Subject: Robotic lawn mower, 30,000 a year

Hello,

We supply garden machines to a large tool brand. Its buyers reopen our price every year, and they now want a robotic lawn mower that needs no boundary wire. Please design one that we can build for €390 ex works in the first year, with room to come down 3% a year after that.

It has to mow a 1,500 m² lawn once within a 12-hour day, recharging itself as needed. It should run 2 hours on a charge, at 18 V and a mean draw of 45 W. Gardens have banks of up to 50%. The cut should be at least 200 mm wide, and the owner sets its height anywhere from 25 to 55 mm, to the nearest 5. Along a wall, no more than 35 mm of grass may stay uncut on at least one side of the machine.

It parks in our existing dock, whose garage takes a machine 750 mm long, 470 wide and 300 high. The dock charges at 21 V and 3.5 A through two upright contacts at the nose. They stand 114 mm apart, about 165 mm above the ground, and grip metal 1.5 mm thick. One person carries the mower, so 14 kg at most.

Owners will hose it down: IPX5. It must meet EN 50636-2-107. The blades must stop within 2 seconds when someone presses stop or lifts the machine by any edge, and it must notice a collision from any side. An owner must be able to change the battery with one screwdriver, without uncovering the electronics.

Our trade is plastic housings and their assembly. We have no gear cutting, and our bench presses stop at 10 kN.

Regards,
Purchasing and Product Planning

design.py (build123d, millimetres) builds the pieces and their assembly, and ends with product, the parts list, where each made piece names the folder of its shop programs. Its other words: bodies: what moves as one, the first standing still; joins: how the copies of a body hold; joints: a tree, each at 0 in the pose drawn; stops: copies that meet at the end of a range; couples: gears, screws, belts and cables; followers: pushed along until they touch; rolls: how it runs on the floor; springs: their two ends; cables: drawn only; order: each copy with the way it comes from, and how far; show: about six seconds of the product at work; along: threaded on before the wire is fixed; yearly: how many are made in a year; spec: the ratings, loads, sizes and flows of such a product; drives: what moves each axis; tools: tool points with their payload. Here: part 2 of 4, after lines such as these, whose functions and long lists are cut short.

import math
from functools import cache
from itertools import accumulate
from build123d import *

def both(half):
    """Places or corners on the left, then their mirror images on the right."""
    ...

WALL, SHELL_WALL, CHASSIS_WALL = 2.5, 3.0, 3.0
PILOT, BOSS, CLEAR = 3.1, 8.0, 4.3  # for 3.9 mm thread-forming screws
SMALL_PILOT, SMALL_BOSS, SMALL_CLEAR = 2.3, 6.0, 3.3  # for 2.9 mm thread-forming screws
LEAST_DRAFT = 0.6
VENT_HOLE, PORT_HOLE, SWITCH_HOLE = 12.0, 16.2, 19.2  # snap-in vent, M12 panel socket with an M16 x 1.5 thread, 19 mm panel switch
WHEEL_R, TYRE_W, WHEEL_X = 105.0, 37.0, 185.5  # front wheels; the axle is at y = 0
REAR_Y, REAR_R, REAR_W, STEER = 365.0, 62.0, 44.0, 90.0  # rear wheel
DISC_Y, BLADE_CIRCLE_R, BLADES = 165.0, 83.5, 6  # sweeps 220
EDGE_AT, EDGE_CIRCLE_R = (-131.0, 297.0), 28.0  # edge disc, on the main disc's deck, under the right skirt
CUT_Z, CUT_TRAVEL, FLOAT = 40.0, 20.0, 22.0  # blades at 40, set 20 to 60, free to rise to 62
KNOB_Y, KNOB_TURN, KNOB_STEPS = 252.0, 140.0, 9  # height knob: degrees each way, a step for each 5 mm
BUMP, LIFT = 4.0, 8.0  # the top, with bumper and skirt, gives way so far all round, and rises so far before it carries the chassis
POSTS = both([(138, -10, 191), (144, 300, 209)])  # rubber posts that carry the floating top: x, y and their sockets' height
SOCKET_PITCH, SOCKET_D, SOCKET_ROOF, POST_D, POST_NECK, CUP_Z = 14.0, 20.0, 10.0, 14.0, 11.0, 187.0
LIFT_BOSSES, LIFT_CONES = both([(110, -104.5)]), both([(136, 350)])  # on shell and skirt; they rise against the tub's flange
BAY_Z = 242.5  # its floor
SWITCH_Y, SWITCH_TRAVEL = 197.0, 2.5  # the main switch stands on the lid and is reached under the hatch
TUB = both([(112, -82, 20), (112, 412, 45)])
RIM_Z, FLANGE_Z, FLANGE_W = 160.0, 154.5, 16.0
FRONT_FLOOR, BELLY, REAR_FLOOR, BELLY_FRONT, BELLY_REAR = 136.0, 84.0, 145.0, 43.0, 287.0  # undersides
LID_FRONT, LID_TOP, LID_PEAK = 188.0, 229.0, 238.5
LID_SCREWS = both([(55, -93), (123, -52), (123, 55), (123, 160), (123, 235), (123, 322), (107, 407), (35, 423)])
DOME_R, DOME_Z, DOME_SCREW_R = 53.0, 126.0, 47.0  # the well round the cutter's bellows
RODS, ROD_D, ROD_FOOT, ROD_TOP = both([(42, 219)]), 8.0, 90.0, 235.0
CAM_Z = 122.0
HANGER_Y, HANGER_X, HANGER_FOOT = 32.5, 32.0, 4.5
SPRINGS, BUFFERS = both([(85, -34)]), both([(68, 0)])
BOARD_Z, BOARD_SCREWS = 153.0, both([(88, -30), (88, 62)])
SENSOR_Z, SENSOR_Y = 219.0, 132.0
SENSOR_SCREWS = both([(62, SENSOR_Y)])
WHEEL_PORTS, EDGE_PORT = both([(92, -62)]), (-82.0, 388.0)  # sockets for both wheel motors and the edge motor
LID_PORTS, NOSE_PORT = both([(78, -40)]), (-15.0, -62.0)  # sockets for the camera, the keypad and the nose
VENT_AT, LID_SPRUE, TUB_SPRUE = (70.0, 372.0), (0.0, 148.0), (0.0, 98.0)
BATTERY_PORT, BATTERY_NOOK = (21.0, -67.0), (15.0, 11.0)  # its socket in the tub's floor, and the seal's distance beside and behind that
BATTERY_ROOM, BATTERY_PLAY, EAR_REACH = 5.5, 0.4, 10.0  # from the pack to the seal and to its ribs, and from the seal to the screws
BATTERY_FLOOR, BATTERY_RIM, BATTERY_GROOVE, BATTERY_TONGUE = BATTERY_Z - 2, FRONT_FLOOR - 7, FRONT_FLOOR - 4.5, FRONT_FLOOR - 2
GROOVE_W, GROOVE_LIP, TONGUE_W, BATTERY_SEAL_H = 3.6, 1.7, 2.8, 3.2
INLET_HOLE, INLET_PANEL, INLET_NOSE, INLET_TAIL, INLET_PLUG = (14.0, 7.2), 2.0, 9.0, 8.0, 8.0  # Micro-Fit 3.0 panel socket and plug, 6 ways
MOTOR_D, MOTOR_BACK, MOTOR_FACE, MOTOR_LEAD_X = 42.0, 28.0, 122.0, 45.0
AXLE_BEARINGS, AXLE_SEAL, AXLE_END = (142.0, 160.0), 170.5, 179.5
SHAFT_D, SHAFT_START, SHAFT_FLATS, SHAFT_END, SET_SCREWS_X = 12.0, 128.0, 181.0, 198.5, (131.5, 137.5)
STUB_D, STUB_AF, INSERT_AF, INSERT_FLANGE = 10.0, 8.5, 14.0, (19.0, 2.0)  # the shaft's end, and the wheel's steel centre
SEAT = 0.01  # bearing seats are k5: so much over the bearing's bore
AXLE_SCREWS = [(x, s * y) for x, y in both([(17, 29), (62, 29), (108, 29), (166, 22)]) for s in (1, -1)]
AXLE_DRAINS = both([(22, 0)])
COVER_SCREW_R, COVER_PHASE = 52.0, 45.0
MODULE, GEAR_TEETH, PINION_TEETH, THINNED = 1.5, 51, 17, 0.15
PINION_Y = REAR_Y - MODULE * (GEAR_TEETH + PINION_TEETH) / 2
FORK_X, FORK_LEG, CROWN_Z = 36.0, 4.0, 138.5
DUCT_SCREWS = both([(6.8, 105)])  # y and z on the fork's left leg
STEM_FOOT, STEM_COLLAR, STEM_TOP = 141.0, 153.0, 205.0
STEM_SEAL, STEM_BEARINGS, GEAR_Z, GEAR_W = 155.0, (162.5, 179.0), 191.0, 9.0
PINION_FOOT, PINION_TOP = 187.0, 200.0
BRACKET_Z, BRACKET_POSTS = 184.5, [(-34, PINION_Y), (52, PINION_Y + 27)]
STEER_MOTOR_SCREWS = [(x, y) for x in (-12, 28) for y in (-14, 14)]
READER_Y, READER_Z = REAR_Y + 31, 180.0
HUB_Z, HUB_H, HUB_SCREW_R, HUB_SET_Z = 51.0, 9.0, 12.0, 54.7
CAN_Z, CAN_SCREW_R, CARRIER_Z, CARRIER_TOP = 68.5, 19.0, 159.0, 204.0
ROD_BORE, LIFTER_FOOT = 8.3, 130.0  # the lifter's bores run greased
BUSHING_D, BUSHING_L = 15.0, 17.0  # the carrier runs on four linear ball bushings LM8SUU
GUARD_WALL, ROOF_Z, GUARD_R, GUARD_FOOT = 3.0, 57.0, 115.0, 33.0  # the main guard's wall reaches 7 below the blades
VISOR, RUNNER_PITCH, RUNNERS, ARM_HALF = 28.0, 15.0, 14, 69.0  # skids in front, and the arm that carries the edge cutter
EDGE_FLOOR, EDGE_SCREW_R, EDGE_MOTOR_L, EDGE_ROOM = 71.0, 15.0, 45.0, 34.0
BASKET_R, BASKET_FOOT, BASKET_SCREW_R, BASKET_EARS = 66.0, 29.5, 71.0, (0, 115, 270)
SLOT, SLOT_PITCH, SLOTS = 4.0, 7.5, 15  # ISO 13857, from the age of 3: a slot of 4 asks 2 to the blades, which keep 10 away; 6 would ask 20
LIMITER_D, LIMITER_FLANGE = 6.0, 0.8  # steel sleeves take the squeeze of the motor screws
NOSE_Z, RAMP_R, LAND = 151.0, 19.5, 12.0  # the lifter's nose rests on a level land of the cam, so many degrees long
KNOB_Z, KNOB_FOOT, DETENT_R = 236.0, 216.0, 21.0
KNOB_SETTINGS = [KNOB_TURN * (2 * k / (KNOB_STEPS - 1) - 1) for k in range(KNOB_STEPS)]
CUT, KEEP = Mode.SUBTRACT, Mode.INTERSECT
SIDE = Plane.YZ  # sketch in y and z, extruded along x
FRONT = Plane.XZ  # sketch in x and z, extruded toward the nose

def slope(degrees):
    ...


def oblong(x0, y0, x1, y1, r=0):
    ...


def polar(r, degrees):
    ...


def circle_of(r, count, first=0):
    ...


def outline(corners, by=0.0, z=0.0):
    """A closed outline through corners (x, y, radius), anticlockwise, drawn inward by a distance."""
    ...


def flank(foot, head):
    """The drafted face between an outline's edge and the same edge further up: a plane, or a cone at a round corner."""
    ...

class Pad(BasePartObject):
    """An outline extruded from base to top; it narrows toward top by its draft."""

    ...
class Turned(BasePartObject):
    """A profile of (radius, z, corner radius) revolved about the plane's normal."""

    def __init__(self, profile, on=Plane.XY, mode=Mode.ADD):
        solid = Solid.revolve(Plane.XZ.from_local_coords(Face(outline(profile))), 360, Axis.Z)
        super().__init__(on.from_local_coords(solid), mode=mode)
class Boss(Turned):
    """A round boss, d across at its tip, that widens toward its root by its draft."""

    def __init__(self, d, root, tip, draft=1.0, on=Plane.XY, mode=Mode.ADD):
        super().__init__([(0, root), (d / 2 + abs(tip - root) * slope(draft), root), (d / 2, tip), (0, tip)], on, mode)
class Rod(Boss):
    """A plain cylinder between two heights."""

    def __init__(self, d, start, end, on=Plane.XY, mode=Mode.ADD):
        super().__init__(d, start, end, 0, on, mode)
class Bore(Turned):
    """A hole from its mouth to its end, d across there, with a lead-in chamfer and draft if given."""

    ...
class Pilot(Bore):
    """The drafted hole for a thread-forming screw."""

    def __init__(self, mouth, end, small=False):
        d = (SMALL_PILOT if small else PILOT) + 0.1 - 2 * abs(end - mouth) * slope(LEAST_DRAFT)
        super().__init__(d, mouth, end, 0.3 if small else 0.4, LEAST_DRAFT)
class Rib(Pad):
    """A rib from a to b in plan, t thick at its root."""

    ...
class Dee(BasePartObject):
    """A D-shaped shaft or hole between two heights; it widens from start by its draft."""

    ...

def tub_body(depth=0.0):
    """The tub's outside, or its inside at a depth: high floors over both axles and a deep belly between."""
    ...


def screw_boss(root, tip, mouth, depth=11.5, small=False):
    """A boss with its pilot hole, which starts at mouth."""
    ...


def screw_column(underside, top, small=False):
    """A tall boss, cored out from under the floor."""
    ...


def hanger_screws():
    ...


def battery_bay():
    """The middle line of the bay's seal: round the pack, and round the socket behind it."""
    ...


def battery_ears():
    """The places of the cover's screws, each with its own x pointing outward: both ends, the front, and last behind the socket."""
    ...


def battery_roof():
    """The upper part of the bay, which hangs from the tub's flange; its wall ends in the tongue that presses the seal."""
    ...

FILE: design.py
def make_tub():
    w = CHASSIS_WALL
    front, belly, rear, roof = FRONT_FLOOR + w, BELLY + w, REAR_FLOOR + w, DOME_Z + w
    with BuildPart() as tub:
        add(tub_body())
        Pad(TUB, FLANGE_Z, FLANGE_Z + w, 1, -FLANGE_W)
        Pad(TUB, FLANGE_Z + 1, RIM_Z, 1, -6.6)
        Pad(TUB, RIM_Z, FLANGE_Z + w, 1, -4.8, mode=CUT)  # groove for the seal
        Pad(TUB, FLANGE_Z + 1, RIM_Z, 0)
        add(battery_roof())
        add(tub_body(w), mode=CUT)
        with Locations(LID_SCREWS):
            Boss(BOSS, FLANGE_Z + 1, RIM_Z - 13.5)
            screw_boss(FLANGE_Z + 1, RIM_Z, RIM_Z)
        # lugs by which the lifted top carries the chassis
        with Locations(LIFT_CONES):
            Pad(oblong(-11, -11.5, 11, 11.5, 2), FLANGE_Z, FLANGE_Z + w)
        with Locations(LIFT_BOSSES):
            Boss(31, FLANGE_Z, FLANGE_Z + 4)
            Bore(BOSS + 2 * BUMP + 2, FLANGE_Z + 4, FLANGE_Z, 0.8, 1)
        # front axle: hanger bosses and spring guides
        with Locations(hanger_screws()):
            screw_boss(FRONT_FLOOR, FRONT_FLOOR + 14.5, FRONT_FLOOR, 12.5)
        with Locations(BUFFERS):
            Boss(9, FRONT_FLOOR + 1, FRONT_FLOOR + 9)
            Bore(4.7, FRONT_FLOOR, FRONT_FLOOR + 6.5, 0.4)
        with Locations(SPRINGS):
            Boss(10, FRONT_FLOOR + 1, FRONT_FLOOR - 5, 3)
            Bore(5.5, front, FRONT_FLOOR - 2.5, draft=3)
        # board and battery
        with Locations([(x, y) for x, y in BOARD_SCREWS if y < BELLY_FRONT]):
            screw_boss(front - 1, BOARD_Z, BOARD_Z, 13, small=True)
        with Locations([(x, y) for x, y in BOARD_SCREWS if y > BELLY_FRONT]):
            screw_column(BELLY, BOARD_Z, small=True)
        with Locations(battery_ears()[-1]):
            screw_boss(FRONT_FLOOR, FRONT_FLOOR + 14.5, FRONT_FLOOR, 12.5)
        with Locations(BATTERY_PORT):  # the socket's cut-out, with a notch that keys it, in a panel thin enough for its ears
            x, y = (size / 2 for size in INLET_HOLE)
            Pad(oblong(-x - 3, -y - 2, x + 3, y + 3, 1), front, FRONT_FLOOR + INLET_PANEL, mode=CUT)
            Pad(both([(x, -y), (x, y), (2, y), (2, y + 1)]), FRONT_FLOOR, front, 0, mode=CUT)
        for s in (1, -1):
            Rib((s * 98, 130), (s * 98, 270), belly - 1, belly + 8)
        # cutter: opening, bellows bosses, guide rod sockets and the cam's post
        with Locations((0, DISC_Y)):
            Bore(70, roof, DOME_Z)
            with Locations(circle_of(DOME_SCREW_R, 4, 45)):
                screw_boss(DOME_Z, DOME_Z + 9.5, DOME_Z, 7.5, small=True)
        with Locations(RODS):
            Boss(13, belly - 1, ROD_FOOT + 18)
            Bore(ROD_D + 0.1, ROD_FOOT + 18, ROD_FOOT, 0.6)
        with Locations((0, KNOB_Y)):
            Boss(14, belly - 1, CAM_Z)
            Bore(7.75, CAM_Z, belly, 0.6, LEAST_DRAFT)
        # steering: bearing tower, stops, posts for the motor bracket and the encoder
        low, high = STEM_BEARINGS
        with Locations((0, REAR_Y)):
            Turned([(0, REAR_FLOOR), (21, REAR_FLOOR), (20.6, low), (20.2, low + 3), (19.9, high + 7), (0, high + 7)])
            Turned([(0, REAR_FLOOR), (18.2, REAR_FLOOR), (17.48, STEM_SEAL - 1), (17.48, low - 0.5), (16.96, low), (16.96, low + 7),
                    (14.8, low + 7), (15, high), (16.96, high), (16.96, high + 6.4), (17.5, high + 7), (0, high + 7)], mode=CUT)
            for turn in (45, 135, 225, 315):
                Rib(polar(19, turn), polar(34, turn), rear - 1, rear + 9)
            with Locations([polar(22.5, -90 + s * (STEER + 22)) for s in (1, -1)]):
                Boss(7, REAR_FLOOR + 1, CROWN_Z + 3.5)
        with Locations(BRACKET_POSTS):
            screw_column(REAR_FLOOR, BRACKET_Z)
        with Locations(both([(9, READER_Y)])):
            screw_column(REAR_FLOOR, READER_Z, small=True)
        for places, z, d in (([*WHEEL_PORTS, NOSE_PORT], FRONT_FLOOR, PORT_HOLE), ([EDGE_PORT], REAR_FLOOR, PORT_HOLE), ([VENT_AT], REAR_FLOOR, VENT_HOLE)):
            with Locations(places):
                Bore(d, z, z + w)
    return tub.part


def make_lid_seal():
    with BuildPart() as seal:
        Pad(TUB, FLANGE_Z + CHASSIS_WALL, RIM_Z + 0.7, 0, -3.9)
        Pad(TUB, FLANGE_Z, RIM_Z + 2, 0, -0.9, mode=CUT)
    return seal.part


def lid_body(depth=0.0):
    side = [(-100, 140), (430, 140), (430, LID_TOP), (75, LID_TOP, 20), (-22, LID_FRONT, 20), (-100, LID_FRONT)]
    with BuildPart() as body:
        Pad(TUB, RIM_Z, 235, 2, depth)
        Pad(side, -120, 120, 0, depth, on=SIDE, mode=KEEP)
    return body.part


def make_lid():
    w = CHASSIS_WALL
    under = LID_TOP - w
    with BuildPart() as lid:
        add(lid_body())
        Pad(TUB, RIM_Z, RIM_Z + w, 1, -FLANGE_W)
        for x, y, _ in POSTS:  # ears for the shell's posts; the front ones are drained cups that stop the shell in a bump
            side, front = math.copysign(1, x), y < DISC_Y
            for s in (1, -1):
                Rib((side * 109.5, y + s * 11.5), (x + side * (-10 if front else 6), y + s * 11.5), RIM_Z + 1, CUP_Z - 2 if front else RIM_Z + 11)
            with Locations((x, y)):
                if front:
                    Boss(SOCKET_D + 2 * BUMP + 5, RIM_Z, CUP_Z)
                    Bore(SOCKET_D + 2 * BUMP - 0.8, CUP_Z, RIM_Z + w, draft=1)
                    with Locations((side * 11.8, 0)):
                        Bore(3, RIM_Z + w, RIM_Z)
                else:
                    Pad(oblong(*((-26, -13, 11, 13) if x > 0 else (-11, -13, 26, 13)), 5), RIM_Z, RIM_Z + w)
                Bore(POST_NECK + 0.1, RIM_Z + w, RIM_Z, 0.6)
        add(lid_body(w), mode=CUT)
        with Locations(LID_SCREWS):
            Bore(CLEAR, RIM_Z, RIM_Z + w)
        with Locations(LID_PORTS):
            Bore(PORT_HOLE, LID_FRONT, LID_FRONT - w)
        for y in (160, 290):
            Rib((-107, y), (107, y), under + 1, under - 6)
        with Locations(SENSOR_SCREWS):
            screw_boss(under + 1, SENSOR_Z, SENSOR_Z, 8.4, small=True)
        with Locations(LID_SPRUE):
            Boss(10, LID_TOP - 1, LID_PEAK, 5)
            Bore(5, under, LID_PEAK - w, draft=5)
        with Locations((0, SWITCH_Y)):
            Boss(38, LID_TOP - 1, LID_PEAK, 3)
            Bore(32.3, under, LID_PEAK - w, draft=3)
            Bore(SWITCH_HOLE, LID_PEAK, LID_PEAK - w)
        with Locations(RODS):
            Boss(13, LID_TOP - 1, LID_PEAK)
            Bore(ROD_D + 0.1, under, ROD_TOP + 0.5, 0.6)
        with Locations((0, KNOB_Y)):  # the knob's bearing, with a seat for its O-ring, and the detent's socket
            Boss(21, under + 1, KNOB_FOOT)
            Boss(21, LID_TOP - 1, KNOB_Z)
            Bore(14.45, KNOB_Z, KNOB_FOOT, draft=0.3)
            Bore(17.4, KNOB_Z, KNOB_Z - 3, 0.4)
            with Locations((0, DETENT_R)):
                Boss(13, LID_TOP - 1, KNOB_Z - 0.2)
                Boss(13, under + 1, under - 3)
                Bore(8.1, KNOB_Z, KNOB_Z - 9.2, 0.3)
    return lid.part


def battery_cover_body(depth=0.0):
    """The cover's outside below its rim, or its inside at a depth."""
    with BuildPart() as body:
        Pad(battery_bay(), FRONT_FLOOR, BATTERY_FLOOR - WALL + depth, 1, GROOVE_W / 2 + GROOVE_LIP - WALL + depth)
        fillet(body.edges().group_by(Axis.Z)[0], 4 - depth)
    return body.part


def make_battery_cover():
    """A deep cover, screwed on from below, that carries the pack; its ears stop on the tub and set the seal's squeeze."""
    half = GROOVE_W / 2
    with BuildPart() as groove:
        Pad(battery_bay(), BATTERY_GROOVE, FRONT_FLOOR, -1, -half)
        Pad(battery_bay(), BATTERY_GROOVE, FRONT_FLOOR, 1, half, mode=CUT)
    with BuildPart() as cover:
        add(battery_cover_body())
        Pad(battery_bay(), BATTERY_RIM, FRONT_FLOOR, 1, -half - GROOVE_LIP - 0.1)
        fillet(cover.faces().filter_by(Plane.XY).sort_by(Axis.Z)[1].inner_wires()[0].edges(), WALL / 2)
        with Locations(battery_ears()):
            Pad(oblong(-EAR_REACH - 2, -5, 5, 5, 4), BATTERY_RIM, BATTERY_RIM + WALL)
            Rib((-EAR_REACH, 0), (0, 0), BATTERY_RIM + 1, FRONT_FLOOR)
            Boss(BOSS, BATTERY_RIM + 1, FRONT_FLOOR)
            Bore(CLEAR, FRONT_FLOOR, BATTERY_RIM, draft=LEAST_DRAFT)
        add([battery_cover_body(WALL), groove.part], mode=CUT)
    return cover.part


def make_battery_seal():
    """A tapered bead; its foot is a little wider than the groove, so that it stays in the cover."""
    half, top = GROOVE_W / 2 + 0.05, BATTERY_GROOVE + BATTERY_SEAL_H
    with BuildPart() as seal:
        Pad(battery_bay(), BATTERY_GROOVE, top, 22, -half)
        Pad(battery_bay(), BATTERY_GROOVE, top, -22, half, mode=CUT)
    return seal.part


# ---- Front axle, with z = 0 on its centre line
def axle_profiles():
    """Outside and inside of the axle tube as (radius, x): motor bay, motor plate, coupling, two bearing seats and the seal's seat."""
    near, far = AXLE_BEARINGS
    bay, face = MOTOR_D / 2 + 0.2, MOTOR_FACE
    outside = [(bay + 3, face - 5), (27.2, face - 3), (27.2, face + 5), (bay + 3, face + 7), (17, near - 3), (17, AXLE_SEAL), (14, AXLE_SEAL + 2),
               (14, AXLE_END - 0.2), (0, AXLE_END + 0.2)]
    inside = [(bay, face + 5.5), (14.5, near - 5.5), (12.6, near - 2), (12.6, near), (14, near), (14, near + 8), (12.6, near + 8), (12.6, far),
              (14, far), (14, far + 8), (12.6, far + 8), (12.4, far + 8.4), (9.5, far + 8.5), (9.5, AXLE_SEAL), (11, AXLE_SEAL), (11, AXLE_SEAL + 7),
              (9.5, AXLE_SEAL + 7), (9.5, AXLE_END + 1), (0, AXLE_END + 1)]
    return [[(r, -x) for r, x in reversed(half)] + half for half in (outside, inside)]


def lead_notch(x, reach=40):
    return Pad([(x - 3.5, -5, 2), (x + 3.5, -5, 2), (x + 4, 0), (x + 3.5, 5, 2), (x - 3.5, 5, 2), (x - 4, 0)], 15, reach, 0, on=FRONT,
               mode=Mode.PRIVATE)


def axle_half(upper):
    """One half of the clamshell, lying above its parting."""
    outside, inside = axle_profiles()
    with BuildPart() as half:
        Turned(outside, on=SIDE)
        Pad(oblong(-200, -40, 200, 40), 0, -40, 0, mode=CUT)
        edge = [(172, 20, 2), (150, 20, 9), (130, 29, 9), (38, 27, 9), (22, 24.6, 9)]
        Pad(both([(x, -y, r) for x, y, r in edge[::-1]] + edge), 0, 3)
        with Locations(AXLE_SCREWS):
            Pad(oblong(-4.6, -4.6, 4.6, 4.6, 4), 0, 13 if upper else 3.5)
        Pad([(-8, 0), (8, 0), (7.7, 8, 7), (-7.7, 8, 7)], 24.8, -24.8, 0, on=FRONT)  # saddle for the pivot pin
        if upper:
            with Locations(SPRINGS):
                Pad(oblong(-9, -9, 9, 14, 6), 0, 3)
                Boss(10, 2, 8, 3)
                Bore(5.5, 0, 5.5, draft=3)
        Turned(inside, on=SIDE, mode=CUT)
        for s in (1, -1):  # slots for the motor plates' ears, and the leads' notches
            x0, x1 = sorted((s * (MOTOR_FACE - 0.05), s * (MOTOR_FACE + 2.15)))
            Pad(oblong(x0, -24.3, x1, 24.3), 0, 5.1, 0, mode=CUT)
            add(lead_notch(s * MOTOR_LEAD_X), mode=CUT)
        Bore(PIVOT_D, 30, -30, on=FRONT)
        if not upper:
            with Locations(AXLE_DRAINS):
                Bore(4, 15, 30)
        with Locations(AXLE_SCREWS):
            Pilot(0, 11) if upper else Bore(CLEAR, 0, 3.5)
    return half.part


def make_axle_top():
    return axle_half(True)


def make_axle_bottom():
    with BuildPart() as half:
        add(axle_half(False).mirror(Plane.XY))
    return half.part


def make_axle_hanger():
    """Hangs the axle's pivot pin from the tub; z = 0 is the pin."""
    top = FRONT_FLOOR - WHEEL_R
    with BuildPart() as hanger:
        Pad(oblong(-HANGER_X - 6, top - HANGER_FOOT - 0.1, HANGER_X + 6, top + 1), 6.5, -7, 0.8, on=FRONT)
        Pad(oblong(-50, -10, 50, 10), top, top + 2, 0, mode=CUT)
        Pad([(-7, 3), (7, 3), (10, 16, 4), (25, top - 2), (-25, top - 2), (-10, 16, 4)], 6.5, 3.5, on=FRONT)
        Boss(18, 6.5, -2.5, on=FRONT)
        Pad(oblong(-1.5, 7, 1.5, top - 2), 4, -2.4, on=FRONT)
        Bore(11.97, 6.5, -2.5, 0.4, on=FRONT)
        with Locations((HANGER_X, 0), (-HANGER_X, 0)):
            Bore(CLEAR, top, top - HANGER_FOOT - 0.1)
    return hanger.part


PIVOT_D, PIVOT_END, PIVOT_COLLAR = 10.0, 35.0, 20.2


def pivot_profile():
    """(radius, z): the collar lies between the axle's walls, and the ends run in the hangers' bushes."""
    r = PIVOT_D / 2 - 0.01
    half = [(6, PIVOT_COLLAR), (r, PIVOT_COLLAR), (r, PIVOT_END - 0.8), (r - 0.8, PIVOT_END), (0, PIVOT_END)]
    return [(r, -z) for r, z in reversed(half)] + half


def make_pivot_pin():
    with BuildPart() as pivot:
        Turned(pivot_profile())
    return pivot.part


MOTOR_PILOT, MOTOR_SCREW_R = 20.0, 15.5


def motor_plate_corners():
    half = [(20.2, -5, 0), (24, -5, 1), (24, 5, 1), (20.2, 5, 0), (*polar(21.4, 32), 5), (*polar(21.4, 58), 5), (0, 19, 5)]
    half = [(x, -y, r) for x, y, r in half[:3:-1]] + half
    return both(half)


def make_motor_plate():
    """Screwed to the gearmotor's face; its ears take the torque into the axle."""
    with BuildPart() as plate:
        Pad(motor_plate_corners(), 0, 2, 0)
        Bore(MOTOR_PILOT + 0.2, 0, 2)
        with Locations(circle_of(MOTOR_SCREW_R, 4, 45)):
            Bore(3.4, 0, 2)
    return plate.part


def wheel_shaft_profile():
    """(radius, z): the socket for the gearmotor, the bearing seats, the circlip's groove, and the shoulder and stub for the wheel."""
    r, stub, near, clip = (SHAFT_D + SEAT) / 2, STUB_D / 2, AXLE_BEARINGS[0], AXLE_BEARINGS[1] + 8
    return [(0, SHAFT_START), (8, SHAFT_START), (8.5, SHAFT_START + 0.5), (8.5, near), (r, near), (r, clip), (5.75, clip), (5.75, clip + 1.3),
            (r, clip + 1.3), (r, SHAFT_FLATS - 0.8), (r - 0.3, SHAFT_FLATS), (stub, SHAFT_FLATS), (stub, SHAFT_END - 0.6), (stub - 0.6, SHAFT_END),
            (0, SHAFT_END)]


SHAFT_SOCKET, SHAFT_TAP, INSERT_L = 12.5, 16.0, SHAFT_END + 0.5 - SHAFT_FLATS


def make_wheel_shaft():
    with BuildPart() as shaft:
        Turned(wheel_shaft_profile())
        Bore(8, SHAFT_START, SHAFT_START + SHAFT_SOCKET, 0.5)
        Bore(5, SHAFT_END, SHAFT_END - SHAFT_TAP)
        for z in SET_SCREWS_X:
            Bore(4, 9, 3, on=SIDE.shift_origin((0, 0, z)))
        for y0, y1 in ((STUB_AF / 2, 8), (-8, -STUB_AF / 2)):
            Pad(oblong(-8, y0, 8, y1), SHAFT_FLATS, SHAFT_END, 0, mode=CUT)
    return shaft.part


def hexagon(across):
    return circle_of(across / math.sqrt(3), 6)


def double_d(d, across, start, end):
    """A round with two flats, which face +y and -y."""
    with BuildPart() as bar:
        Rod(d, start, end)
        Pad(oblong(-d, -across / 2, d, across / 2), start, end, 0, mode=KEEP)
    return bar.part


def insert_bore(start, end):
    return double_d(STUB_D + 0.1, STUB_AF + 0.06, start, end)


def make_wheel_insert():
    """The wheel's steel centre: the wheel screw clamps it to the shaft's shoulder at z = 0, and its hexagon drives the rim."""
    d, thick = INSERT_FLANGE
    with BuildPart() as insert:
        Pad(hexagon(INSERT_AF), 0, -INSERT_L, 0)
        Rod(d, 0, -thick)
        add(insert_bore(0, -INSERT_L), mode=CUT)
    return insert.part


# ---- Wheels; z = 0 is the tread's middle and +z is outboard
RIM_R, RIM_WEB, KEYS = 87.0, 5.0, 10


def tyre(inner, outer, width, lugs, inboard=1.2):
    """A carcass with two staggered rows of lugs that meet at the parting; the inboard row falls away so far toward its shoulder."""
    half, root = width / 2, outer - (9 if outer > 80 else 6)
    with BuildPart() as tread:
        Turned([(inner, -half), (root - 3, -half), (root, -half + 4), (root + 0.5, 0), (root, half - 4), (root - 3, half), (inner, half)])
        for side in (1, -1):
            foot = [(root - 3, -6.5), (outer - 0.1, -3.4), (outer - 0.1, 3.4), (root - 3, 6.5)]
            crest = outer - (1.2 if side > 0 else inboard)
            shoulder = [(root - 3, -5.5), (crest, -2.6), (crest, 2.6), (root - 3, 5.5)]
            end = [(root - 3.5, -4.5), (root + 2.5, -2.2), (root + 2.5, 2.2), (root - 3.5, 4.5)]
            lug = Solid.make_loft([outline(foot), outline(shoulder, z=side * (half - 6)), outline(end, z=side * (half - 0.5))], True)
            with PolarLocations(0, lugs, 270 + (180 / lugs if side < 0 else 0)):
                add(lug)
    return tread.part


def rim_keys(grow=0.0):
    with BuildPart() as keys:
        with PolarLocations(0, KEYS):
            Pad(oblong(RIM_R - 2, -1.5, RIM_R + 2, 1.5), -TYRE_W / 2, TYRE_W / 2 - 4, 0.5, -grow)
    return keys.part


def make_front_tyre():
    with BuildPart() as wheel:
        add(tyre(RIM_R - 0.3, WHEEL_R, TYRE_W, 22, 3.2))  # the inboard lugs clear the shell when the axle rocks
        add(rim_keys(0.1), mode=CUT)
    return wheel.part


def make_rear_tyre():
    return tyre(50.05, REAR_R, REAR_W, 16)


def make_wheel_rim():
    half, hub0, hub1 = TYRE_W / 2, SHAFT_FLATS - WHEEL_X, SHAFT_FLATS + INSERT_L - WHEEL_X
    with BuildPart() as rim:
        Turned([(0, hub0), (11.2, hub0), (11.4, RIM_WEB), (RIM_R - 3, RIM_WEB), (RIM_R - 2.7, -half - WALL), (RIM_R + 4, -half - WALL),
                (RIM_R + 3.9, -half), (RIM_R, -half), (RIM_R - 0.35, half), (RIM_R - 2.9, half), (RIM_R - 3.1, RIM_WEB + 3), (10.8, RIM_WEB + 3),
                (10.6, hub1), (0, hub1)])
        add(rim_keys())
        for k in range(KEYS):  # spokes on the inboard side
            Rib(polar(10.5, 36 * k + 27), polar(RIM_R - 2, 36 * k + 27), RIM_WEB + 1, hub0 + 0.5, 2.2)
        Pad(hexagon(INSERT_AF - 0.06), hub0, hub1, 0, mode=CUT)
        Bore(INSERT_FLANGE[0] + 0.3, hub0, hub0 + INSERT_FLANGE[1], draft=1)
        with Locations(cover_screws()):
            Bore(SMALL_CLEAR, RIM_WEB, RIM_WEB + 3)
    return rim.part


def cover_screws():
    return circle_of(COVER_SCREW_R, 5, COVER_PHASE + 36)


COVER_Z, FUNNEL_Z, CAP_SEAT = 20.7, 10.2, 19.3  # flat enough to stay inside the flank in a bump; the hub cap lies in the sunk middle


def cover_funnel(grow=0.0):
    """One of the five windows: a wide mouth that slopes down to a slot along one side."""
    mouth = [(26, -8.5, 1), (76.5, -21, 1.5), (80.5, 0, 70), (76.5, 21, 1.5), (26, 8.5, 1)]
    slot = [(29, -3, 1), (73, -3, 1.5), (74, 7.5, 30), (72, 18, 1.5), (29, 7.5, 1)]
    return Solid.make_loft([outline(slot, -grow, FUNNEL_Z), outline(mouth, -grow * 0.8, COVER_Z + 0.1 - grow * 1.1)], True)


def cover_disc():
    return Turned([(0, 0), (88.5, 0), (88.5, TYRE_W / 2 + 0.2), (88, COVER_Z - 0.6), (87.2, COVER_Z), (81.5, COVER_Z), (28, COVER_Z - 1.5),
                   (0, COVER_Z - 1.5)],
                  mode=Mode.PRIVATE)


def make_wheel_cover():
    with BuildPart() as backs:
        with PolarLocations(0, 5, COVER_PHASE):
            add(cover_funnel(2))
        with Locations(cover_screws()):
            screw_boss(COVER_Z, RIM_WEB + 3, RIM_WEB + 3, 9, small=True)
        Boss(31.2, COVER_Z, CAP_SEAT - 7.3)
    with BuildPart() as room:
        Turned([(0, -1), (90, -1), (90, TYRE_W / 2 + 0.2), (83.5, TYRE_W / 2 + 0.2), (81, COVER_Z - 2.4), (28, COVER_Z - 3.8),
                (0, COVER_Z - 3.8)])
        add(backs.part, mode=CUT)
    with BuildPart() as cover:
        add(cover_disc())
        add(room.part, mode=CUT)
        with PolarLocations(0, 5, COVER_PHASE):
            add(cover_funnel(), mode=CUT)
        Turned([(0, CAP_SEAT - 7.3), (13.57, CAP_SEAT - 7.3), (13.57, CAP_SEAT - 4.5), (14.5, CAP_SEAT + 0.7), (0, CAP_SEAT + 0.7)], mode=CUT)
    return cover.part


CAP_LEG, CAP_CATCH_Z = 4.0, CAP_SEAT - 7.4  # half a leg's width, and its barb


def make_hub_cap():
    """Covers the wheel's screw; two barbed legs snap behind the cover's hub, and reach down beside the rim's hub."""
    z, tip = CAP_SEAT, CAP_CATCH_Z - 1.0
    with BuildPart() as cap:
        Turned([(12.1, tip), (13.7, tip), (14.1, CAP_CATCH_Z - 0.4), (14.1, CAP_CATCH_Z), (13.4, CAP_CATCH_Z), (13.4, z), (16.8, z), (16.6, z + 1.2),
                (15, z + 1.9), (0, z + 2.2), (0, z + 0.4), (11.95, z + 0.2)])
        for y0, y1 in ((CAP_LEG, 16), (-16, -CAP_LEG)):
            Pad(oblong(-16, y0, 16, y1), z, tip - 1, -LEAST_DRAFT, mode=CUT)
    return cap.part


# ---- Steering, about its axis
FORK_SLOT, FORK_FOOT, FORK_PAD, STEM_BORE = 8.1, REAR_R - 12, REAR_R + 12, 11.0


def fork_gap():
    """The room for the wheel between the legs."""
    x = FORK_X - 0.4
    return Pad([(-x, FORK_FOOT), (x, FORK_FOOT), (x - 1.7, CROWN_Z, 3), (1.7 - x, CROWN_Z, 3)], 60, -60, 0, on=FRONT, mode=Mode.PRIVATE)


def fork_casting():
    """The fork as it leaves the die: its legs taper down from the crown."""
    outer = FORK_X + FORK_LEG + 0.4
    with BuildPart() as fork:
        Pad([(-outer, FORK_FOOT), (outer, FORK_FOOT), (outer + 1.2, CROWN_Z - 4), (outer + 1, CROWN_Z + 3, 6), (-outer - 1, CROWN_Z + 3, 6),
             (-outer - 1.2, CROWN_Z - 4)], 20, -20, 0, on=FRONT)
        add(fork_gap(), mode=CUT)
        Pad([(-11, FORK_FOOT, 3), (11, FORK_FOOT, 3), (16.5, CROWN_Z - 4), (16.2, CROWN_Z + 4), (-16.2, CROWN_Z + 4), (-16.5, CROWN_Z - 4)],
            -50, 50, 0, on=SIDE, mode=KEEP)
        Pad(oblong(-2.5, -25, 2.5, -12, 1), CROWN_Z, CROWN_Z + 5.5, 2)  # meets the tub's stops
        Boss(27, CROWN_Z + 1, STEM_COLLAR, 1.5)
        Bore(17.5, STEM_COLLAR, CROWN_Z, draft=2.5)
    return fork.part


def make_fork():
    with BuildPart() as fork:
        add(fork_casting())
        Bore(20, STEM_COLLAR, CROWN_Z)
        Pad(oblong(-FORK_X, -20, FORK_X, 20), FORK_FOOT, FORK_PAD, 0, mode=CUT)  # milled pads for the axle's shoulders and nuts
        for x in (FORK_X + FORK_LEG, -FORK_X - FORK_LEG - 5):
            Pad(oblong(x, -20, x + 5, 20), FORK_FOOT, FORK_PAD, 0, mode=CUT)
        Pad(oblong(-45, -FORK_SLOT / 2, 45, FORK_SLOT / 2), FORK_FOOT, REAR_R + 5, 0, mode=CUT)
        with Locations([(0, y, z) for y, z in DUCT_SCREWS]):
            Bore(SMALL_CLEAR, 45, 30, on=SIDE)
    return fork.part


DUCT_WALL, DUCT_FOOT = 1.6, REAR_R + 8

def duct_body(depth=0.0):
    """The cable duct's outside, or its channel at a depth: up the fork's left leg and under the crown to the stem."""
    x, z = FORK_X - 8.4 + depth, CROWN_Z - 6.3 + depth
    with BuildPart() as body:
        Pad(oblong(depth - 4.6, DUCT_FOOT - 2 * depth, 4.6 - depth, CROWN_Z + 2 * depth), FORK_X, -depth, LEAST_DRAFT, on=SIDE)
        Pad([(-5, 50), (x + 1.5, 50), (x, z, 8.5 + depth), (-5, z + 0.4)], 10, -10, 0, on=FRONT, mode=CUT)
    return body.part


def make_cable_duct():
    """Keeps the hub motor's cable against the fork, 5 clear of the tyre's side and 8 clear of its tread."""
    with BuildPart() as duct:
        add(duct_body())
        with Locations([(0, y, z) for y, z in DUCT_SCREWS]):
            Boss(SMALL_BOSS, FORK_X, FORK_X - 9, LEAST_DRAFT, on=SIDE)
            Bore(SMALL_PILOT - 0.1, FORK_X, FORK_X - 9, draft=LEAST_DRAFT, on=SIDE)
        add(duct_body(DUCT_WALL), mode=CUT)
        add(fork_gap(), mode=KEEP)
    return duct.part


STEM_AF, STEM_CLIP = 16.0, GEAR_Z + GEAR_W + 0.3
SEAL_LEAD = 1.5  # the collar's 15 degree lead-in for the seal, which goes on from the fork's end


def stem_profile():
    """(radius, z): the knurled seat in the fork, the collar that the seal runs on, the bearing seats and the circlip's groove."""
    r, clip = (20 + SEAT) / 2, STEM_CLIP
    return [(STEM_BORE / 2, STEM_FOOT), (9.4, STEM_FOOT), (10.04, STEM_FOOT + 1), (10.04, STEM_COLLAR), (10.6, STEM_COLLAR),
            (11, STEM_COLLAR + SEAL_LEAD), (11, STEM_BEARINGS[0] - 0.5), (10.7, STEM_BEARINGS[0]), (r, STEM_BEARINGS[0]), (r, clip),
            (9.5, clip), (9.5, clip + 1.3), (r, clip + 1.3), (r, STEM_TOP - 0.8), (9.2, STEM_TOP), (STEM_BORE / 2, STEM_TOP)]


def make_steering_stem():
    with BuildPart() as stem:
        Turned(stem_profile())
        for y0, y1 in ((STEM_AF / 2, 12), (-12, -STEM_AF / 2)):
            Pad(oblong(-8, y0, 8, y1), GEAR_Z, STEM_TOP, 0, mode=CUT)
    return stem.part


def gear_outline(teeth, phase):
    """Involute teeth of 20 degrees, thinned for backlash; phase is the angle of the first tooth."""
    pitch = MODULE * teeth / 2
    base, root, tip = pitch * math.cos(math.radians(20)), pitch - 1.25 * MODULE, pitch + MODULE

    def involute(r):
        angle = math.acos(min(base / r, 1))
        return math.tan(angle) - angle

    def flank(centre, side):
        thick = (math.pi * MODULE / 2 - THINNED) / (2 * pitch) + involute(pitch)
        return [Vector(polar(r, centre + side * math.degrees(thick - involute(r)))) for r in (root, pitch, tip)]

    edges = []
    for k in range(teeth):
        centre = phase + 360 * k / teeth
        up, down, following = flank(centre, -1), flank(centre, 1)[::-1], flank(centre + 360 / teeth, -1)
        edges += [Edge.make_three_point_arc(*up), Edge.make_line(up[-1], down[0]), Edge.make_three_point_arc(*down),
                  Edge.make_line(down[-1], following[0])]
    return Face(Wire(edges)).moved(Pos(0, 0, GEAR_Z))


def make_steering_gear():
    top = GEAR_Z + GEAR_W
    with BuildPart() as gear:
        extrude(gear_outline(GEAR_TEETH, -90), 8, dir=(0, 0, 1))
        Boss(25.4, GEAR_Z + 1, top)
        Turned([(13, GEAR_Z + 3), (33, GEAR_Z + 3), (33.2, top), (12.8, top)], mode=CUT)
        for k in range(6):
            Rib(polar(12, 60 * k), polar(34, 60 * k), GEAR_Z + 2, top - 2)
        add(double_d(20.04, STEM_AF + 0.02, GEAR_Z, top), mode=CUT)
    return gear.part


def make_steering_pinion():
    with BuildPart() as pinion:
        extrude(gear_outline(PINION_TEETH, 90 + 180 / PINION_TEETH), 8, dir=(0, 0, 1))
        Turned([(6.6, GEAR_Z + 3), (8.6, GEAR_Z + 3), (8.7, GEAR_Z + 8), (6.5, GEAR_Z + 8)], mode=CUT)
        Boss(13.6, GEAR_Z, PINION_FOOT)
        Boss(12.6, GEAR_Z + 7, PINION_TOP)
        Dee(8.06, 3.03, PINION_FOOT, PINION_TOP, CUT)
    return pinion.part


def bracket_corners():
    (x0, y0), (x1, y1) = [(x, y - PINION_Y) for x, y in BRACKET_POSTS]
    horns = REAR_Y - PINION_Y + 10
    return [(x0 - 8, y0 - 8, 4), (-18, -21, 4), (36, -21, 4), (x1 + 8, y1 - 8, 4), (x1 + 8, y1 + 8, 4), (26, 44, 4), (26, horns, 2), (-26, horns, 2),
            (-26, 24, 4), (x0 - 8, y0 + 8, 4)]


def bracket_holes():
    """The first fits the motor's pilot and the second the tub's bearing tower: they set the gears' centre distance."""
    return [(0, 0, 14.1), (0, REAR_Y - PINION_Y, 40), *((x, y, 4.4) for x, y in STEER_MOTOR_SCREWS),
            *((x, y - PINION_Y, 4.8) for x, y in BRACKET_POSTS)]


def make_steering_bracket():
    """Carries the steering motor; its origin lies on the motor's shaft."""
    with BuildPart() as bracket:
        Pad(bracket_corners(), 0, 2, 0)
        for x, y, d in bracket_holes():
            with Locations((x, y)):
                Bore(d, 0, 2)
    return bracket.part


# ---- Cutter deck, about the disc's axis
def rod_places():
    return [(x, y - DISC_Y) for x, y in RODS]


def make_cutter_carrier():
    """A can for the motor, with an arm that rolls on the two guide rods."""
    x, y = rod_places()[0]
    with BuildPart() as carrier:
        Boss(63, CARRIER_Z, CAN_Z, 0.5)
        Pad(both([(20, -35, 30), (37, -8, 30), (x + 9, y - 3, 8), (x + 6, y + 8, 6)]), CARRIER_Z, CARRIER_Z + 3)
        with Locations(rod_places()):
            Boss(BUSHING_D + 5, CARRIER_Z, CARRIER_TOP, LEAST_DRAFT)
            Bore(BUSHING_D - 2, CARRIER_Z, CARRIER_TOP, draft=LEAST_DRAFT)
            for mouth, way in ((CARRIER_Z, 1), (CARRIER_TOP, -1)):
                Bore(BUSHING_D + 0.1, mouth, mouth + way * BUSHING_L, 0.5, LEAST_DRAFT)
                with PolarLocations(BUSHING_D / 2 + 0.96, 8, 22.5):  # crush ribs that grip the bushing
                    Turned([(0, mouth + way * 0.6), (0.5, mouth + way * 0.6), (1, mouth + way * 2), (1, mouth + way * BUSHING_L), (0, mouth + way * BUSHING_L)])
        for s in (1, -1):
            Rib((s * 33, -4), (s * (x - 1.3), y - 9), CARRIER_Z + 1, CARRIER_Z + 18, 2.2)
        Rib((9 - x, y), (x - 9, y), CARRIER_Z + 1, CARRIER_Z + 18, 2.2)
        Bore(57.6, CARRIER_Z + 3, CAN_Z + 3, 0.8, 0.5)
        Bore(22.2, CAN_Z + 3, CAN_Z)
        Turned(oblong(23.7, CAN_Z + 1.85, 25.8, CAN_Z + 3), mode=CUT)  # groove for the motor's O-ring
        with Locations(circle_of(CAN_SCREW_R, 4, 45)):
            Bore(LIMITER_D + 0.1, CAN_Z + 3, CAN_Z)
    return carrier.part


def make_deck_lifter():
    """Slides on the guide rods under the carrier; its nose rides on the height cam."""
    x, y = rod_places()[0]
    nose = KNOB_Y - DISC_Y - RAMP_R
    with BuildPart() as lifter:
        Pad(oblong(-x - 8, y - 8, x + 8, y + 7.5, 7), CARRIER_Z, CARRIER_Z - 3)
        with Locations(rod_places()):
            Boss(13.5, CARRIER_Z - 1, LIFTER_FOOT)
            Bore(ROD_BORE, CARRIER_Z, LIFTER_FOOT, 0.6)
        for dy in (-4, 4):
            Rib((4.5 - x, y + dy), (x - 4.5, y + dy), CARRIER_Z - 1, NOSE_Z)
        Pad([(-2, NOSE_Z, 1.9), (2, NOSE_Z, 1.9), (2.2, CARRIER_Z), (-2.2, CARRIER_Z)], -y + 4, -nose - 2.5, 0, on=FRONT)
    return lifter.part


def land_height(turn):
    """The cam's land under the lifter's nose after the knob has turned so far."""
    return NOSE_Z + CUT_TRAVEL * turn / KNOB_TURN


def make_height_cam():
    """About the knob's axis: a round stair of nine lands, 5 apart, with a ramp between each two."""
    def section(turn, top):
        way = polar(1, -90 - turn)
        plane = Plane((0, 0, 0), (*way, 0), Vector(*way, 0).cross(Vector(0, 0, 1)))
        return plane.from_local_coords(outline(oblong(RAMP_R - 5, CAM_Z, RAMP_R + 5, top)))

    top = land_height(KNOB_TURN)
    lean = (top - CAM_Z) * slope(LEAST_DRAFT)
    ends = [(turn + s * (15 if turn == s * KNOB_TURN else LAND / 2), land_height(turn)) for turn in KNOB_SETTINGS for s in (-1, 1)]
    with BuildPart() as cam:
        Turned([(RAMP_R - 2, CAM_Z + 1), (RAMP_R + 2, CAM_Z + 1), (RAMP_R + 2 - lean, top + 1), (RAMP_R - 2 + lean, top + 1)])
        add(Solid.make_loft([section(*end) for end in ends], True), mode=KEEP)
        Turned([(2, CAM_Z - 20), (3.4, CAM_Z - 20), (3.92, CAM_Z - 19), (4.13, CAM_Z), (RAMP_R + 3, CAM_Z), (RAMP_R + 2.9, CAM_Z + 3),
                (8.4, CAM_Z + 3), (7.6, 198), (5.8, 198), (5.3, 197), (4.55, CAM_Z + 3), (2.3, CAM_Z + 2)])
        with Locations(polar(RAMP_R, -90 - ends[-1][0])):
            Boss(3.6, CAM_Z + 1, top + 0.3, LEAST_DRAFT)
        Pad([(3, CAM_Z + 2.5), (5.8, CAM_Z + 2.5), (5.8, 197), (3.68, 196)], 4.2, -4.2, 0, on=FRONT)  # the flat that the knob drives
    return cam.part


def make_height_knob():
    """Its flange runs on the lid, with a detent for each land of the cam; the top panel floats round it."""
    with BuildPart() as knob:
        Turned([(0, 184), (4.3, 184), (4.88, 185), (5.02, 199), (6.75, 200), (6.95, 212), (7.17, KNOB_Z), (DETENT_R + 4, KNOB_Z),
                (DETENT_R + 3.9, KNOB_Z + 3.5), (20, KNOB_Z + 3.5), (19.9, BAY_Z + 1), (17.6, BAY_Z + 1), (17.4, KNOB_Z + 2.8), (4.6, KNOB_Z + 2.8),
                (4, 203), (2.2, 200), (2, 186.5), (0, 186.5)])
        Pad([(3.45, 183), (7, 183), (7, 198.5), (3.6, 198.5)], 6, -6, 0, on=FRONT, mode=CUT)
        for y0, y1 in ((-19.5, -5.5), (5.5, 19.5)):  # the grip, which points at the ticks
            Pad(oblong(-1.9, y0, 1.9, y1, 1), KNOB_Z + 2, BAY_Z + 10)
        with Locations([polar(DETENT_R, -90 + s * (154.9 - KNOB_TURN)) for s in (1, -1)]):  # pegs that meet the detent's socket
            Boss(5, KNOB_Z + 1, KNOB_Z - 4)
        with Locations([polar(DETENT_R, 90 + turn) for turn in KNOB_SETTINGS]):
            Turned([(0, KNOB_Z), (2.85, KNOB_Z), (1.05, KNOB_Z + 1.8), (0, KNOB_Z + 1.8)], mode=CUT)
    return knob.part


BELLOWS_FOLDS, BELLOWS_R = 5, 33.5


def bellows_folds():
    """(radius, z) of the inside of each root and crest."""
    step = (DOME_Z - CAN_Z - 7) / (2 * BELLOWS_FOLDS)
    return [(BELLOWS_R + 8 * (k % 2), CAN_Z + 3 + step * k) for k in range(2 * BELLOWS_FOLDS + 1)]


def make_bellows():
    """Seals the tub round the cutter's can; drawn at the 40 mm setting."""
    low, high, folds = CAN_Z, DOME_Z - 2, bellows_folds()
    with BuildPart() as bellows:
        Turned([(27, low - 2), (BELLOWS_R + 1.7, low - 2), *((r + 1.7, z) for r, z in folds), (BELLOWS_R + 1.7, high), (42.5, high),
                (42.5, DOME_Z), (BELLOWS_R, DOME_Z), *reversed(folds), (BELLOWS_R, low), (27, low)])
    return bellows.part


def make_bellows_ring():
    """Squeezes the bellows' flange against the tub by a quarter."""
    with BuildPart() as ring:
        Turned([(38.5, DOME_Z - 4), (51.5, DOME_Z - 4), (51.6, DOME_Z), (43.2, DOME_Z), (43, DOME_Z - 1.5), (38.6, DOME_Z - 1.5)])
        with Locations(circle_of(DOME_SCREW_R, 4, 45)):
            Bore(SMALL_CLEAR, DOME_Z, DOME_Z - 4)
            Bore(6, DOME_Z - 4, DOME_Z - 3)
    return ring.part


EDGE_ON_DECK = (EDGE_AT[0], EDGE_AT[1] - DISC_Y)


def runner():
    """A skid in front of the guard's wall, ramped at 45 degrees."""
    return Solid.make_loft([outline(oblong(-1.6, -VISOR - 2, 1.6, 0), z=ROOF_Z), outline(oblong(-1.3, -6, 1.3, -0.3), z=GUARD_FOOT)], True)


def make_disc_guard():
    """The deck: a roof and wall round the main disc, a comb of skids in front, and an arm for the edge cutter. Its middle clamps the bellows."""
    z, top, r, rim = CAN_Z, ROOF_Z + GUARD_WALL, GUARD_R, GUARD_R + GUARD_WALL + 0.5
    reach, seat = math.hypot(*EDGE_ON_DECK), EDGE_FLOOR - GUARD_WALL
    with BuildPart() as guard:
        Turned([(r, ROOF_Z), (r + 0.3, GUARD_FOOT), (r + 3, GUARD_FOOT), (r + 3.3, ROOF_Z)])
        Pad([(-130, 20), (-30, 20), (-70, ROOF_Z - 5), (-130, ROOF_Z - 5)], -130, 130, 0, on=SIDE, mode=CUT)
        Pad(oblong(-4, -130, 4, -110), GUARD_FOOT, ROOF_Z, mode=CUT)  # lets the key reach the hub's set screw
        Pad(oblong(-rim, -rim - VISOR, rim, rim, rim - 0.5), ROOF_Z, top)
        for k in range(RUNNERS):
            x = RUNNER_PITCH * (k - (RUNNERS - 1) / 2)
            with Locations((x, -math.sqrt((r + 0.6) ** 2 - (abs(x) - 1.6) ** 2))):
                add(runner())
        with PolarLocations(0, 1, math.degrees(math.atan2(*EDGE_ON_DECK[::-1]))):
            Pad(oblong(60, -ARM_HALF - 2, reach, ARM_HALF + 2, 1), ROOF_Z, top)
            for y in (ARM_HALF, -ARM_HALF):
                Rib((math.sqrt((r + 1.7) ** 2 - y * y), y), (reach - 1, y), ROOF_Z, ROOF_Z - 12, 2.8, LEAST_DRAFT)
        Turned([(0, top), (48.4, top), (43.4, z - 1.5), (26.4, z - 1.5), (26, z), (0, z)])
        Turned([(0, ROOF_Z), (46.6, ROOF_Z), (41.6, z - 4.5), (27, z - 4.5), (25, z - GUARD_WALL), (0, z - GUARD_WALL)], mode=CUT)
        Bore(23, z, z - GUARD_WALL)
        with Locations(circle_of(CAN_SCREW_R, 4, 45)):
            Bore(LIMITER_D, z, z - GUARD_WALL)
        with Locations(EDGE_ON_DECK):
            Turned([(0, ROOF_Z), (BASKET_R, ROOF_Z), (BASKET_R - 0.1, top), (29, top), (24, EDGE_FLOOR), (0, EDGE_FLOOR)])
            Turned([(0, ROOF_Z), (27, ROOF_Z), (22, seat), (0, seat)], mode=CUT)
            Bore(16.2, EDGE_FLOOR, seat)
            with Locations(circle_of(EDGE_SCREW_R, 4, 45)):
                Bore(LIMITER_D, EDGE_FLOOR, seat)
            for turn in BASKET_EARS:  # a boss and a pilot for each ear of the edge guard
                with PolarLocations(BASKET_SCREW_R, 1, turn):
                    Pad(oblong(-12, -6, 6, 6, 5), ROOF_Z, top)
                    Pad(oblong(-10.6, -6, -8.5, 6), ROOF_Z, ROOF_Z - 3, 8)
                    screw_boss(ROOF_Z, ROOF_Z + 13, ROOF_Z, 11)
    return guard.part


def basket_body(depth=0.0):
    """The edge guard's outside, or its inside at a depth; the chamfer is its skid."""
    r, foot, corner = BASKET_R - depth, BASKET_FOOT + depth, 6.1 - 0.6 * depth
    return Turned([(0, foot), (r - 0.4 - corner, foot), (r - 0.4, foot + corner), (r, ROOF_Z), (0, ROOF_Z)], mode=Mode.PRIVATE)


def make_edge_guard():
    """A basket that shuts the edge disc in, all round and below. Grass passes its slots, which run fore and aft; a finger doesn't."""
    with BuildPart() as guard:
        add(basket_body())
        for turn in BASKET_EARS:
            with PolarLocations(BASKET_SCREW_R, 1, turn):
                Pad(oblong(-12, -6, 6, 6, 5), ROOF_Z, ROOF_Z - GUARD_WALL)
                Bore(CLEAR, ROOF_Z, ROOF_Z - GUARD_WALL)
        add(basket_body(GUARD_WALL), mode=CUT)
        with GridLocations(SLOT_PITCH, BASKET_R + 12, SLOTS, 2):
            Pad(oblong(-SLOT / 2, -BASKET_R / 2 - 2, SLOT / 2, BASKET_R / 2 + 2), BASKET_FOOT, ROOF_Z - 7, LEAST_DRAFT, mode=CUT)
    return guard.part


def hub_profile():
    """(radius, z) of the disc hub: a spigot for the disc, and a bore whose floor is screwed to the end of the motor's shaft."""
    top = HUB_Z + HUB_H
    return [(2.15, HUB_Z - 3), (6.5, HUB_Z - 3), (7, HUB_Z - 2.5), (7, HUB_Z), (16.5, HUB_Z), (17, HUB_Z + 0.5), (17, top - 0.5), (16.5, top),
            (4.5, top), (4, top - 0.5), (4, HUB_Z), (2.15, HUB_Z)]


def make_disc_hub():
    with BuildPart() as hub:
        Turned(hub_profile())
        with Locations(circle_of(HUB_SCREW_R, 4, 45)):
            Bore(4, HUB_Z, HUB_Z + HUB_H)
        Bore(4, 18, 3, on=SIDE.shift_origin((0, 0, HUB_SET_Z)))
    return hub.part


BLADE_GAP = 1.2  # the blade screw's shoulder


def cutting_disc(circle, blades, dish):
    """A dished disc with a boss and a brass insert for each blade."""
    z, edge = CUT_Z + BLADE_GAP - 0.2, circle + 8
    with BuildPart() as disc:
        Turned([(7.1, HUB_Z - 3), (dish - 5, HUB_Z - 3), (dish, z), (edge, z), (edge - 0.2, z + 5), (edge - 2.2, z + 5), (edge - 2.4, z + 3),
                (dish + 2, z + 3), (dish - 3, HUB_Z), (7.1, HUB_Z)])
        with Locations(circle_of(circle, blades)):
            Boss(9, z + 1, z + 9)
            Bore(5, z, z + 7.5)
        with Locations(circle_of(HUB_SCREW_R, 4, 45)):
            Bore(4.4, HUB_Z, HUB_Z - 3)
    return disc.part


def make_main_disc():
    return cutting_disc(BLADE_CIRCLE_R, BLADES, 42)


def make_edge_disc():
    return cutting_disc(EDGE_CIRCLE_R, 2, 22)


BLADE, BLADE_T, BLADE_HOLE, BLADE_BEVEL = oblong(-9, -9, 26, 9, 0), 0.6, 5.8, 20


def make_blade():
    land = BLADE_T / slope(BLADE_BEVEL)
    with BuildPart() as blade:
        Pad([(-9, 0), (9, 0), (9 - land, BLADE_T), (land - 9, BLADE_T)], BLADE[0][0], BLADE[1][0], 0, on=SIDE)
        Bore(BLADE_HOLE, 0, BLADE_T)
    return blade.part


# ---- Boards and springs
MAIN_BOARD, SENSOR_BOARD, BOARD_T = oblong(-96, -52, 96, 70, 3), oblong(-100, SENSOR_Y - 24, 100, SENSOR_Y + 24, 3), 1.6


def bare_board(corners, screws):
    with BuildPart() as board:
        Pad(corners, 0, BOARD_T, 0)
        with Locations(screws):
            Bore(3.2, 0, BOARD_T)
    return board.part


def make_main_board():
    return bare_board(MAIN_BOARD, BOARD_SCREWS)


def make_sensor_board():
    return bare_board(SENSOR_BOARD, SENSOR_SCREWS)


AXLE_SPRING = dict(wire=2.2, outer=16, active_coils=4.5, free_length=33.5, fitted_length=FRONT_FLOOR - WHEEL_R - 3)
STOP_SPRING = dict(wire=0.6, outer=8.4, active_coils=5, free_length=21, fitted_length=15)


def coil(spring):
    r, length = spring["outer"] / 2, spring["fitted_length"]
    with BuildPart() as tube:
        Turned(oblong(r - spring["wire"], 0, r, length))
    return tube.part


def make_axle_spring():
    return coil(AXLE_SPRING)


def make_stop_spring():
    return coil(STOP_SPRING)


# ---- Bought parts
def headed(d, length, head, high, point=0.5):
    """A screw with a domed head and a recess; its shank points to -z."""
    r, rim = d / 2, head / 2
    with BuildPart() as screw:
        tip = [(0, -length), (0.4, -length), (r, point - length)] if point > 1 else [(0, -length), (r - point, -length), (r, point - length)]
        crest = [(rim, high * 0.57), (rim * 0.66, high)] if point > 1 else [(rim, high * 0.15), (rim * 0.9, high * 0.42), (rim * 0.45, high)]
        Turned([*tip, (r, 0), (rim, 0), *crest, (0, high)])
        if point > 1:
            for a, b in ((0.28, 0.07), (0.07, 0.28)):
                Pad(oblong(-a * head, -b * head, a * head, b * head), high, high * 0.5, 0, mode=CUT)
        else:
            Pad(circle_of(d * 0.36, 6), high, high * 0.4, 0, mode=CUT)
    return screw.part


def ring(bore, outside, start, end):
    with BuildPart() as part:
        Turned(oblong(bore / 2, start, outside / 2, end))
    return part.part


def pin(d, length, chamfer=0.4):
    with BuildPart() as part:
        r = d / 2
        Turned([(0, 0), (r - chamfer, 0), (r, chamfer), (r, length - chamfer), (r - chamfer, length), (0, length)])
    return part.part


def make_set_screw():
    with BuildPart() as screw:
        Turned([(0, -5), (1.55, -5), (2, -4.5), (2, 0), (0, 0)])
        Pad(circle_of(1.15, 6), 0, -2, 0, mode=CUT)
    return screw.part


def nut(across, d, high):
    with BuildPart() as part:
        Pad(hexagon(across), 0, high, 0)
        Bore(d, 0, high)
    return part.part


def make_axle_nut():
    with BuildPart() as part:
        add(nut(16, 10, 8.4))
        Turned([(5, 8.4), (7.5, 8.4), (7.5, 10.3), (6.4, 11.4), (5, 11.4)])
    return part.part


def make_blade_screw():
    with BuildPart() as screw:
        Turned([(0, -BLADE_GAP - 5.5), (1.6, -BLADE_GAP - 5.5), (2, -BLADE_GAP - 5), (2, -BLADE_GAP), (2.75, -BLADE_GAP), (2.75, 0), (5.5, 0),
                (5.5, 0.8), (3, 2.4), (0, 2.4)])
        Pad(circle_of(1.45, 6), 2.4, 0.6, 0, mode=CUT)
    return screw.part


def circlip(groove, outside, thick):
    with BuildPart() as clip:
        add(ring(groove, outside, 0, thick))
        Pad(oblong(-outside, -1, 0, 1), 0, thick, 0, mode=CUT)
    return clip.part


def shaft_seal(d, outside):
    r, rim = d / 2, outside / 2
    with BuildPart() as seal:
        Turned([(r + 0.8, 0), (rim, 0), (rim, 7), (rim - 1.5, 7), (rim - 1.5, 1.6), (r + 2, 1.6), (r + 2, 5.5), (r, 5.5), (r, 4.5), (r + 0.8, 3)])
    return seal.part


def make_pivot_bush():
    with BuildPart() as bush:
        Turned([(5.02, 0), (9, 0), (9, 1), (6, 1), (6, 9), (5.02, 9)])
    return bush.part


def limiter(length):
    """A flanged compression limiter; its flange lies under z = 0."""
    with BuildPart() as sleeve:
        Turned([(2.15, -LIMITER_FLANGE), (4.5, -LIMITER_FLANGE), (4.5, 0), (LIMITER_D / 2, 0), (LIMITER_D / 2, length), (2.15, length)])
    return sleeve.part


PORT_TAIL, ARM_Z, ARM = 15.0, 18.5, 31.0
PORT_GROOVE, SWITCH_GROOVE = 1.15, 0.75  # the O-rings under their flanges are squeezed by a quarter


def make_panel_socket():
    """Its flange lies on z = 0."""
    with BuildPart() as socket:
        Turned([(0, -PORT_TAIL), (8, -PORT_TAIL), (8, 0), (11, 0), (11, 3.6), (10.6, 4), (6, 4), (6, -5.5), (0, -5.5)])
        Turned(oblong(8, 0, 10, PORT_GROOVE), mode=CUT)
    return socket.part


def make_angled_plug():
    """As screwed into its socket; the cable leaves along +y."""
    with BuildPart() as plug:
        Turned([(0, -4.5), (5, -4.5), (5, 11), (5.5, 11), (5.5, ARM_Z + 5.5, 3), (0, ARM_Z + 5.5)])
        Rod(10, 0, -ARM, on=FRONT.shift_origin((0, 0, ARM_Z)))
    return plug.part


def make_plug_ring():
    """The plug's captive coupling screw."""
    with BuildPart() as screw:
        Turned([(5, -4.5), (6, -4.5), (6, 4), (7.25, 4), (7.25, 11), (5, 11)])
    return screw.part


def make_stem_bung():
    with BuildPart() as bung:
        Turned([(2, -9), (5.2, -9), (6, -7), (6, 0), (8, 0), (8, 1.5), (2, 1.5)])
    return bung.part


def make_knob_ring():
    with BuildPart() as clip:
        Turned([(6.94, -1.3), (8.5, -0.3), (10.25, -0.3), (10.25, 0), (8.4, 0), (6.94, -0.94)])
    return clip.part


def make_vent():
    with BuildPart() as vent:
        Turned([(0, -4), (8, -4, 1), (8, 0), (6, 0), (6, 3), (6.6, 3), (5.6, 7), (0, 7)])
    return vent.part


def make_buffer():
    with BuildPart() as buffer:
        Turned([(0, -3), (4.2, -3), (5, 0), (2.5, 0), (2.5, 5), (1.8, 6), (0, 6)])
    return buffer.part


def o_ring(bore, cord):
    with BuildPart() as seal:
        Torus((bore + cord) / 2, cord / 2)
    return seal.part


def motor_case(d, length, pilot, screw_r, screw_d):
    """A round motor; its face lies on z = 0 and its body above."""
    with BuildPart() as case:
        r = d / 2
        Turned([(4.1, -2), (pilot / 2, -2), (pilot / 2, 0), (r, 0), (r, length * 0.45), (r - 0.5, length * 0.45), (r - 0.5, length - 6),
                (r, length - 6), (r, length, 2), (0, length), (0, 8), (4.1, 8)])
        with Locations(circle_of(screw_r, 4, 45)):
            Bore(screw_d, 0, 8)
    return case.part


def motor_threads(places, d, pitch, deep=8):
    return [{"male": False, "d": d, "pitch": pitch, "from": [x, y, 0], "to": [x, y, deep]} for x, y in places]


def motor_shaft(length, tapped=False):
    with BuildPart() as shaft:
        Rod(8, 8, -3)
        Dee(8, 3.5, -3, -length)
        Turned([(3.6, -length), (5, -length), (5, 1.4 - length)], mode=CUT)
        if tapped:
            Bore(4, -length, 10 - length)
    return shaft.part


def make_steering_motor():
    """Worm gearmotor, 58 x 40; its face lies on z = 0 and its body below."""
    with BuildPart() as case:
        Pad(oblong(-20, -20, 38, 20, 4), 0, -35, 0)
        Rod(31, 38, 95, on=SIDE.shift_origin((0, 0, -18)))
        Rod(14, 0, 1.5)
        Bore(8.2, 1.5, -8)
        with Locations(STEER_MOTOR_SCREWS):
            Bore(4, 0, -8)
    return case.part


def make_steering_motor_shaft():
    foot, clip = PINION_FOOT - BRACKET_Z, PINION_TOP + 0.2 - BRACKET_Z
    with BuildPart() as shaft:
        Rod(8, -8, foot)
        Dee(8, 3, foot, clip + 2.5)
        Turned(oblong(3.8, clip, 5, clip + 0.9), mode=CUT)
    return shaft.part


AXLE_TIP = FORK_X + 17


def make_hub_motor_axle():
    with BuildPart() as axle:
        Rod(10, -AXLE_TIP, AXLE_TIP)
        Pad(oblong(-8, -4, 8, 4), -AXLE_TIP, AXLE_TIP, 0, mode=KEEP)
        Rod(15, -FORK_X, FORK_X)
        Rod(80, -14, 14)
    return axle.part


def make_hub_motor_drum():
    half = REAR_W / 2
    with BuildPart() as drum:
        Turned([(7.6, -half - 1), (16, -half - 1), (22, 2 - half), (46, 2 - half), (47, -half), (50, -half), (50, half), (47, half), (46, half - 2),
                (22, half - 2), (16, half + 1), (7.6, half + 1), (7.6, 14.1), (41, 14.1), (41, -14.1), (7.6, -14.1)])
    return drum.part
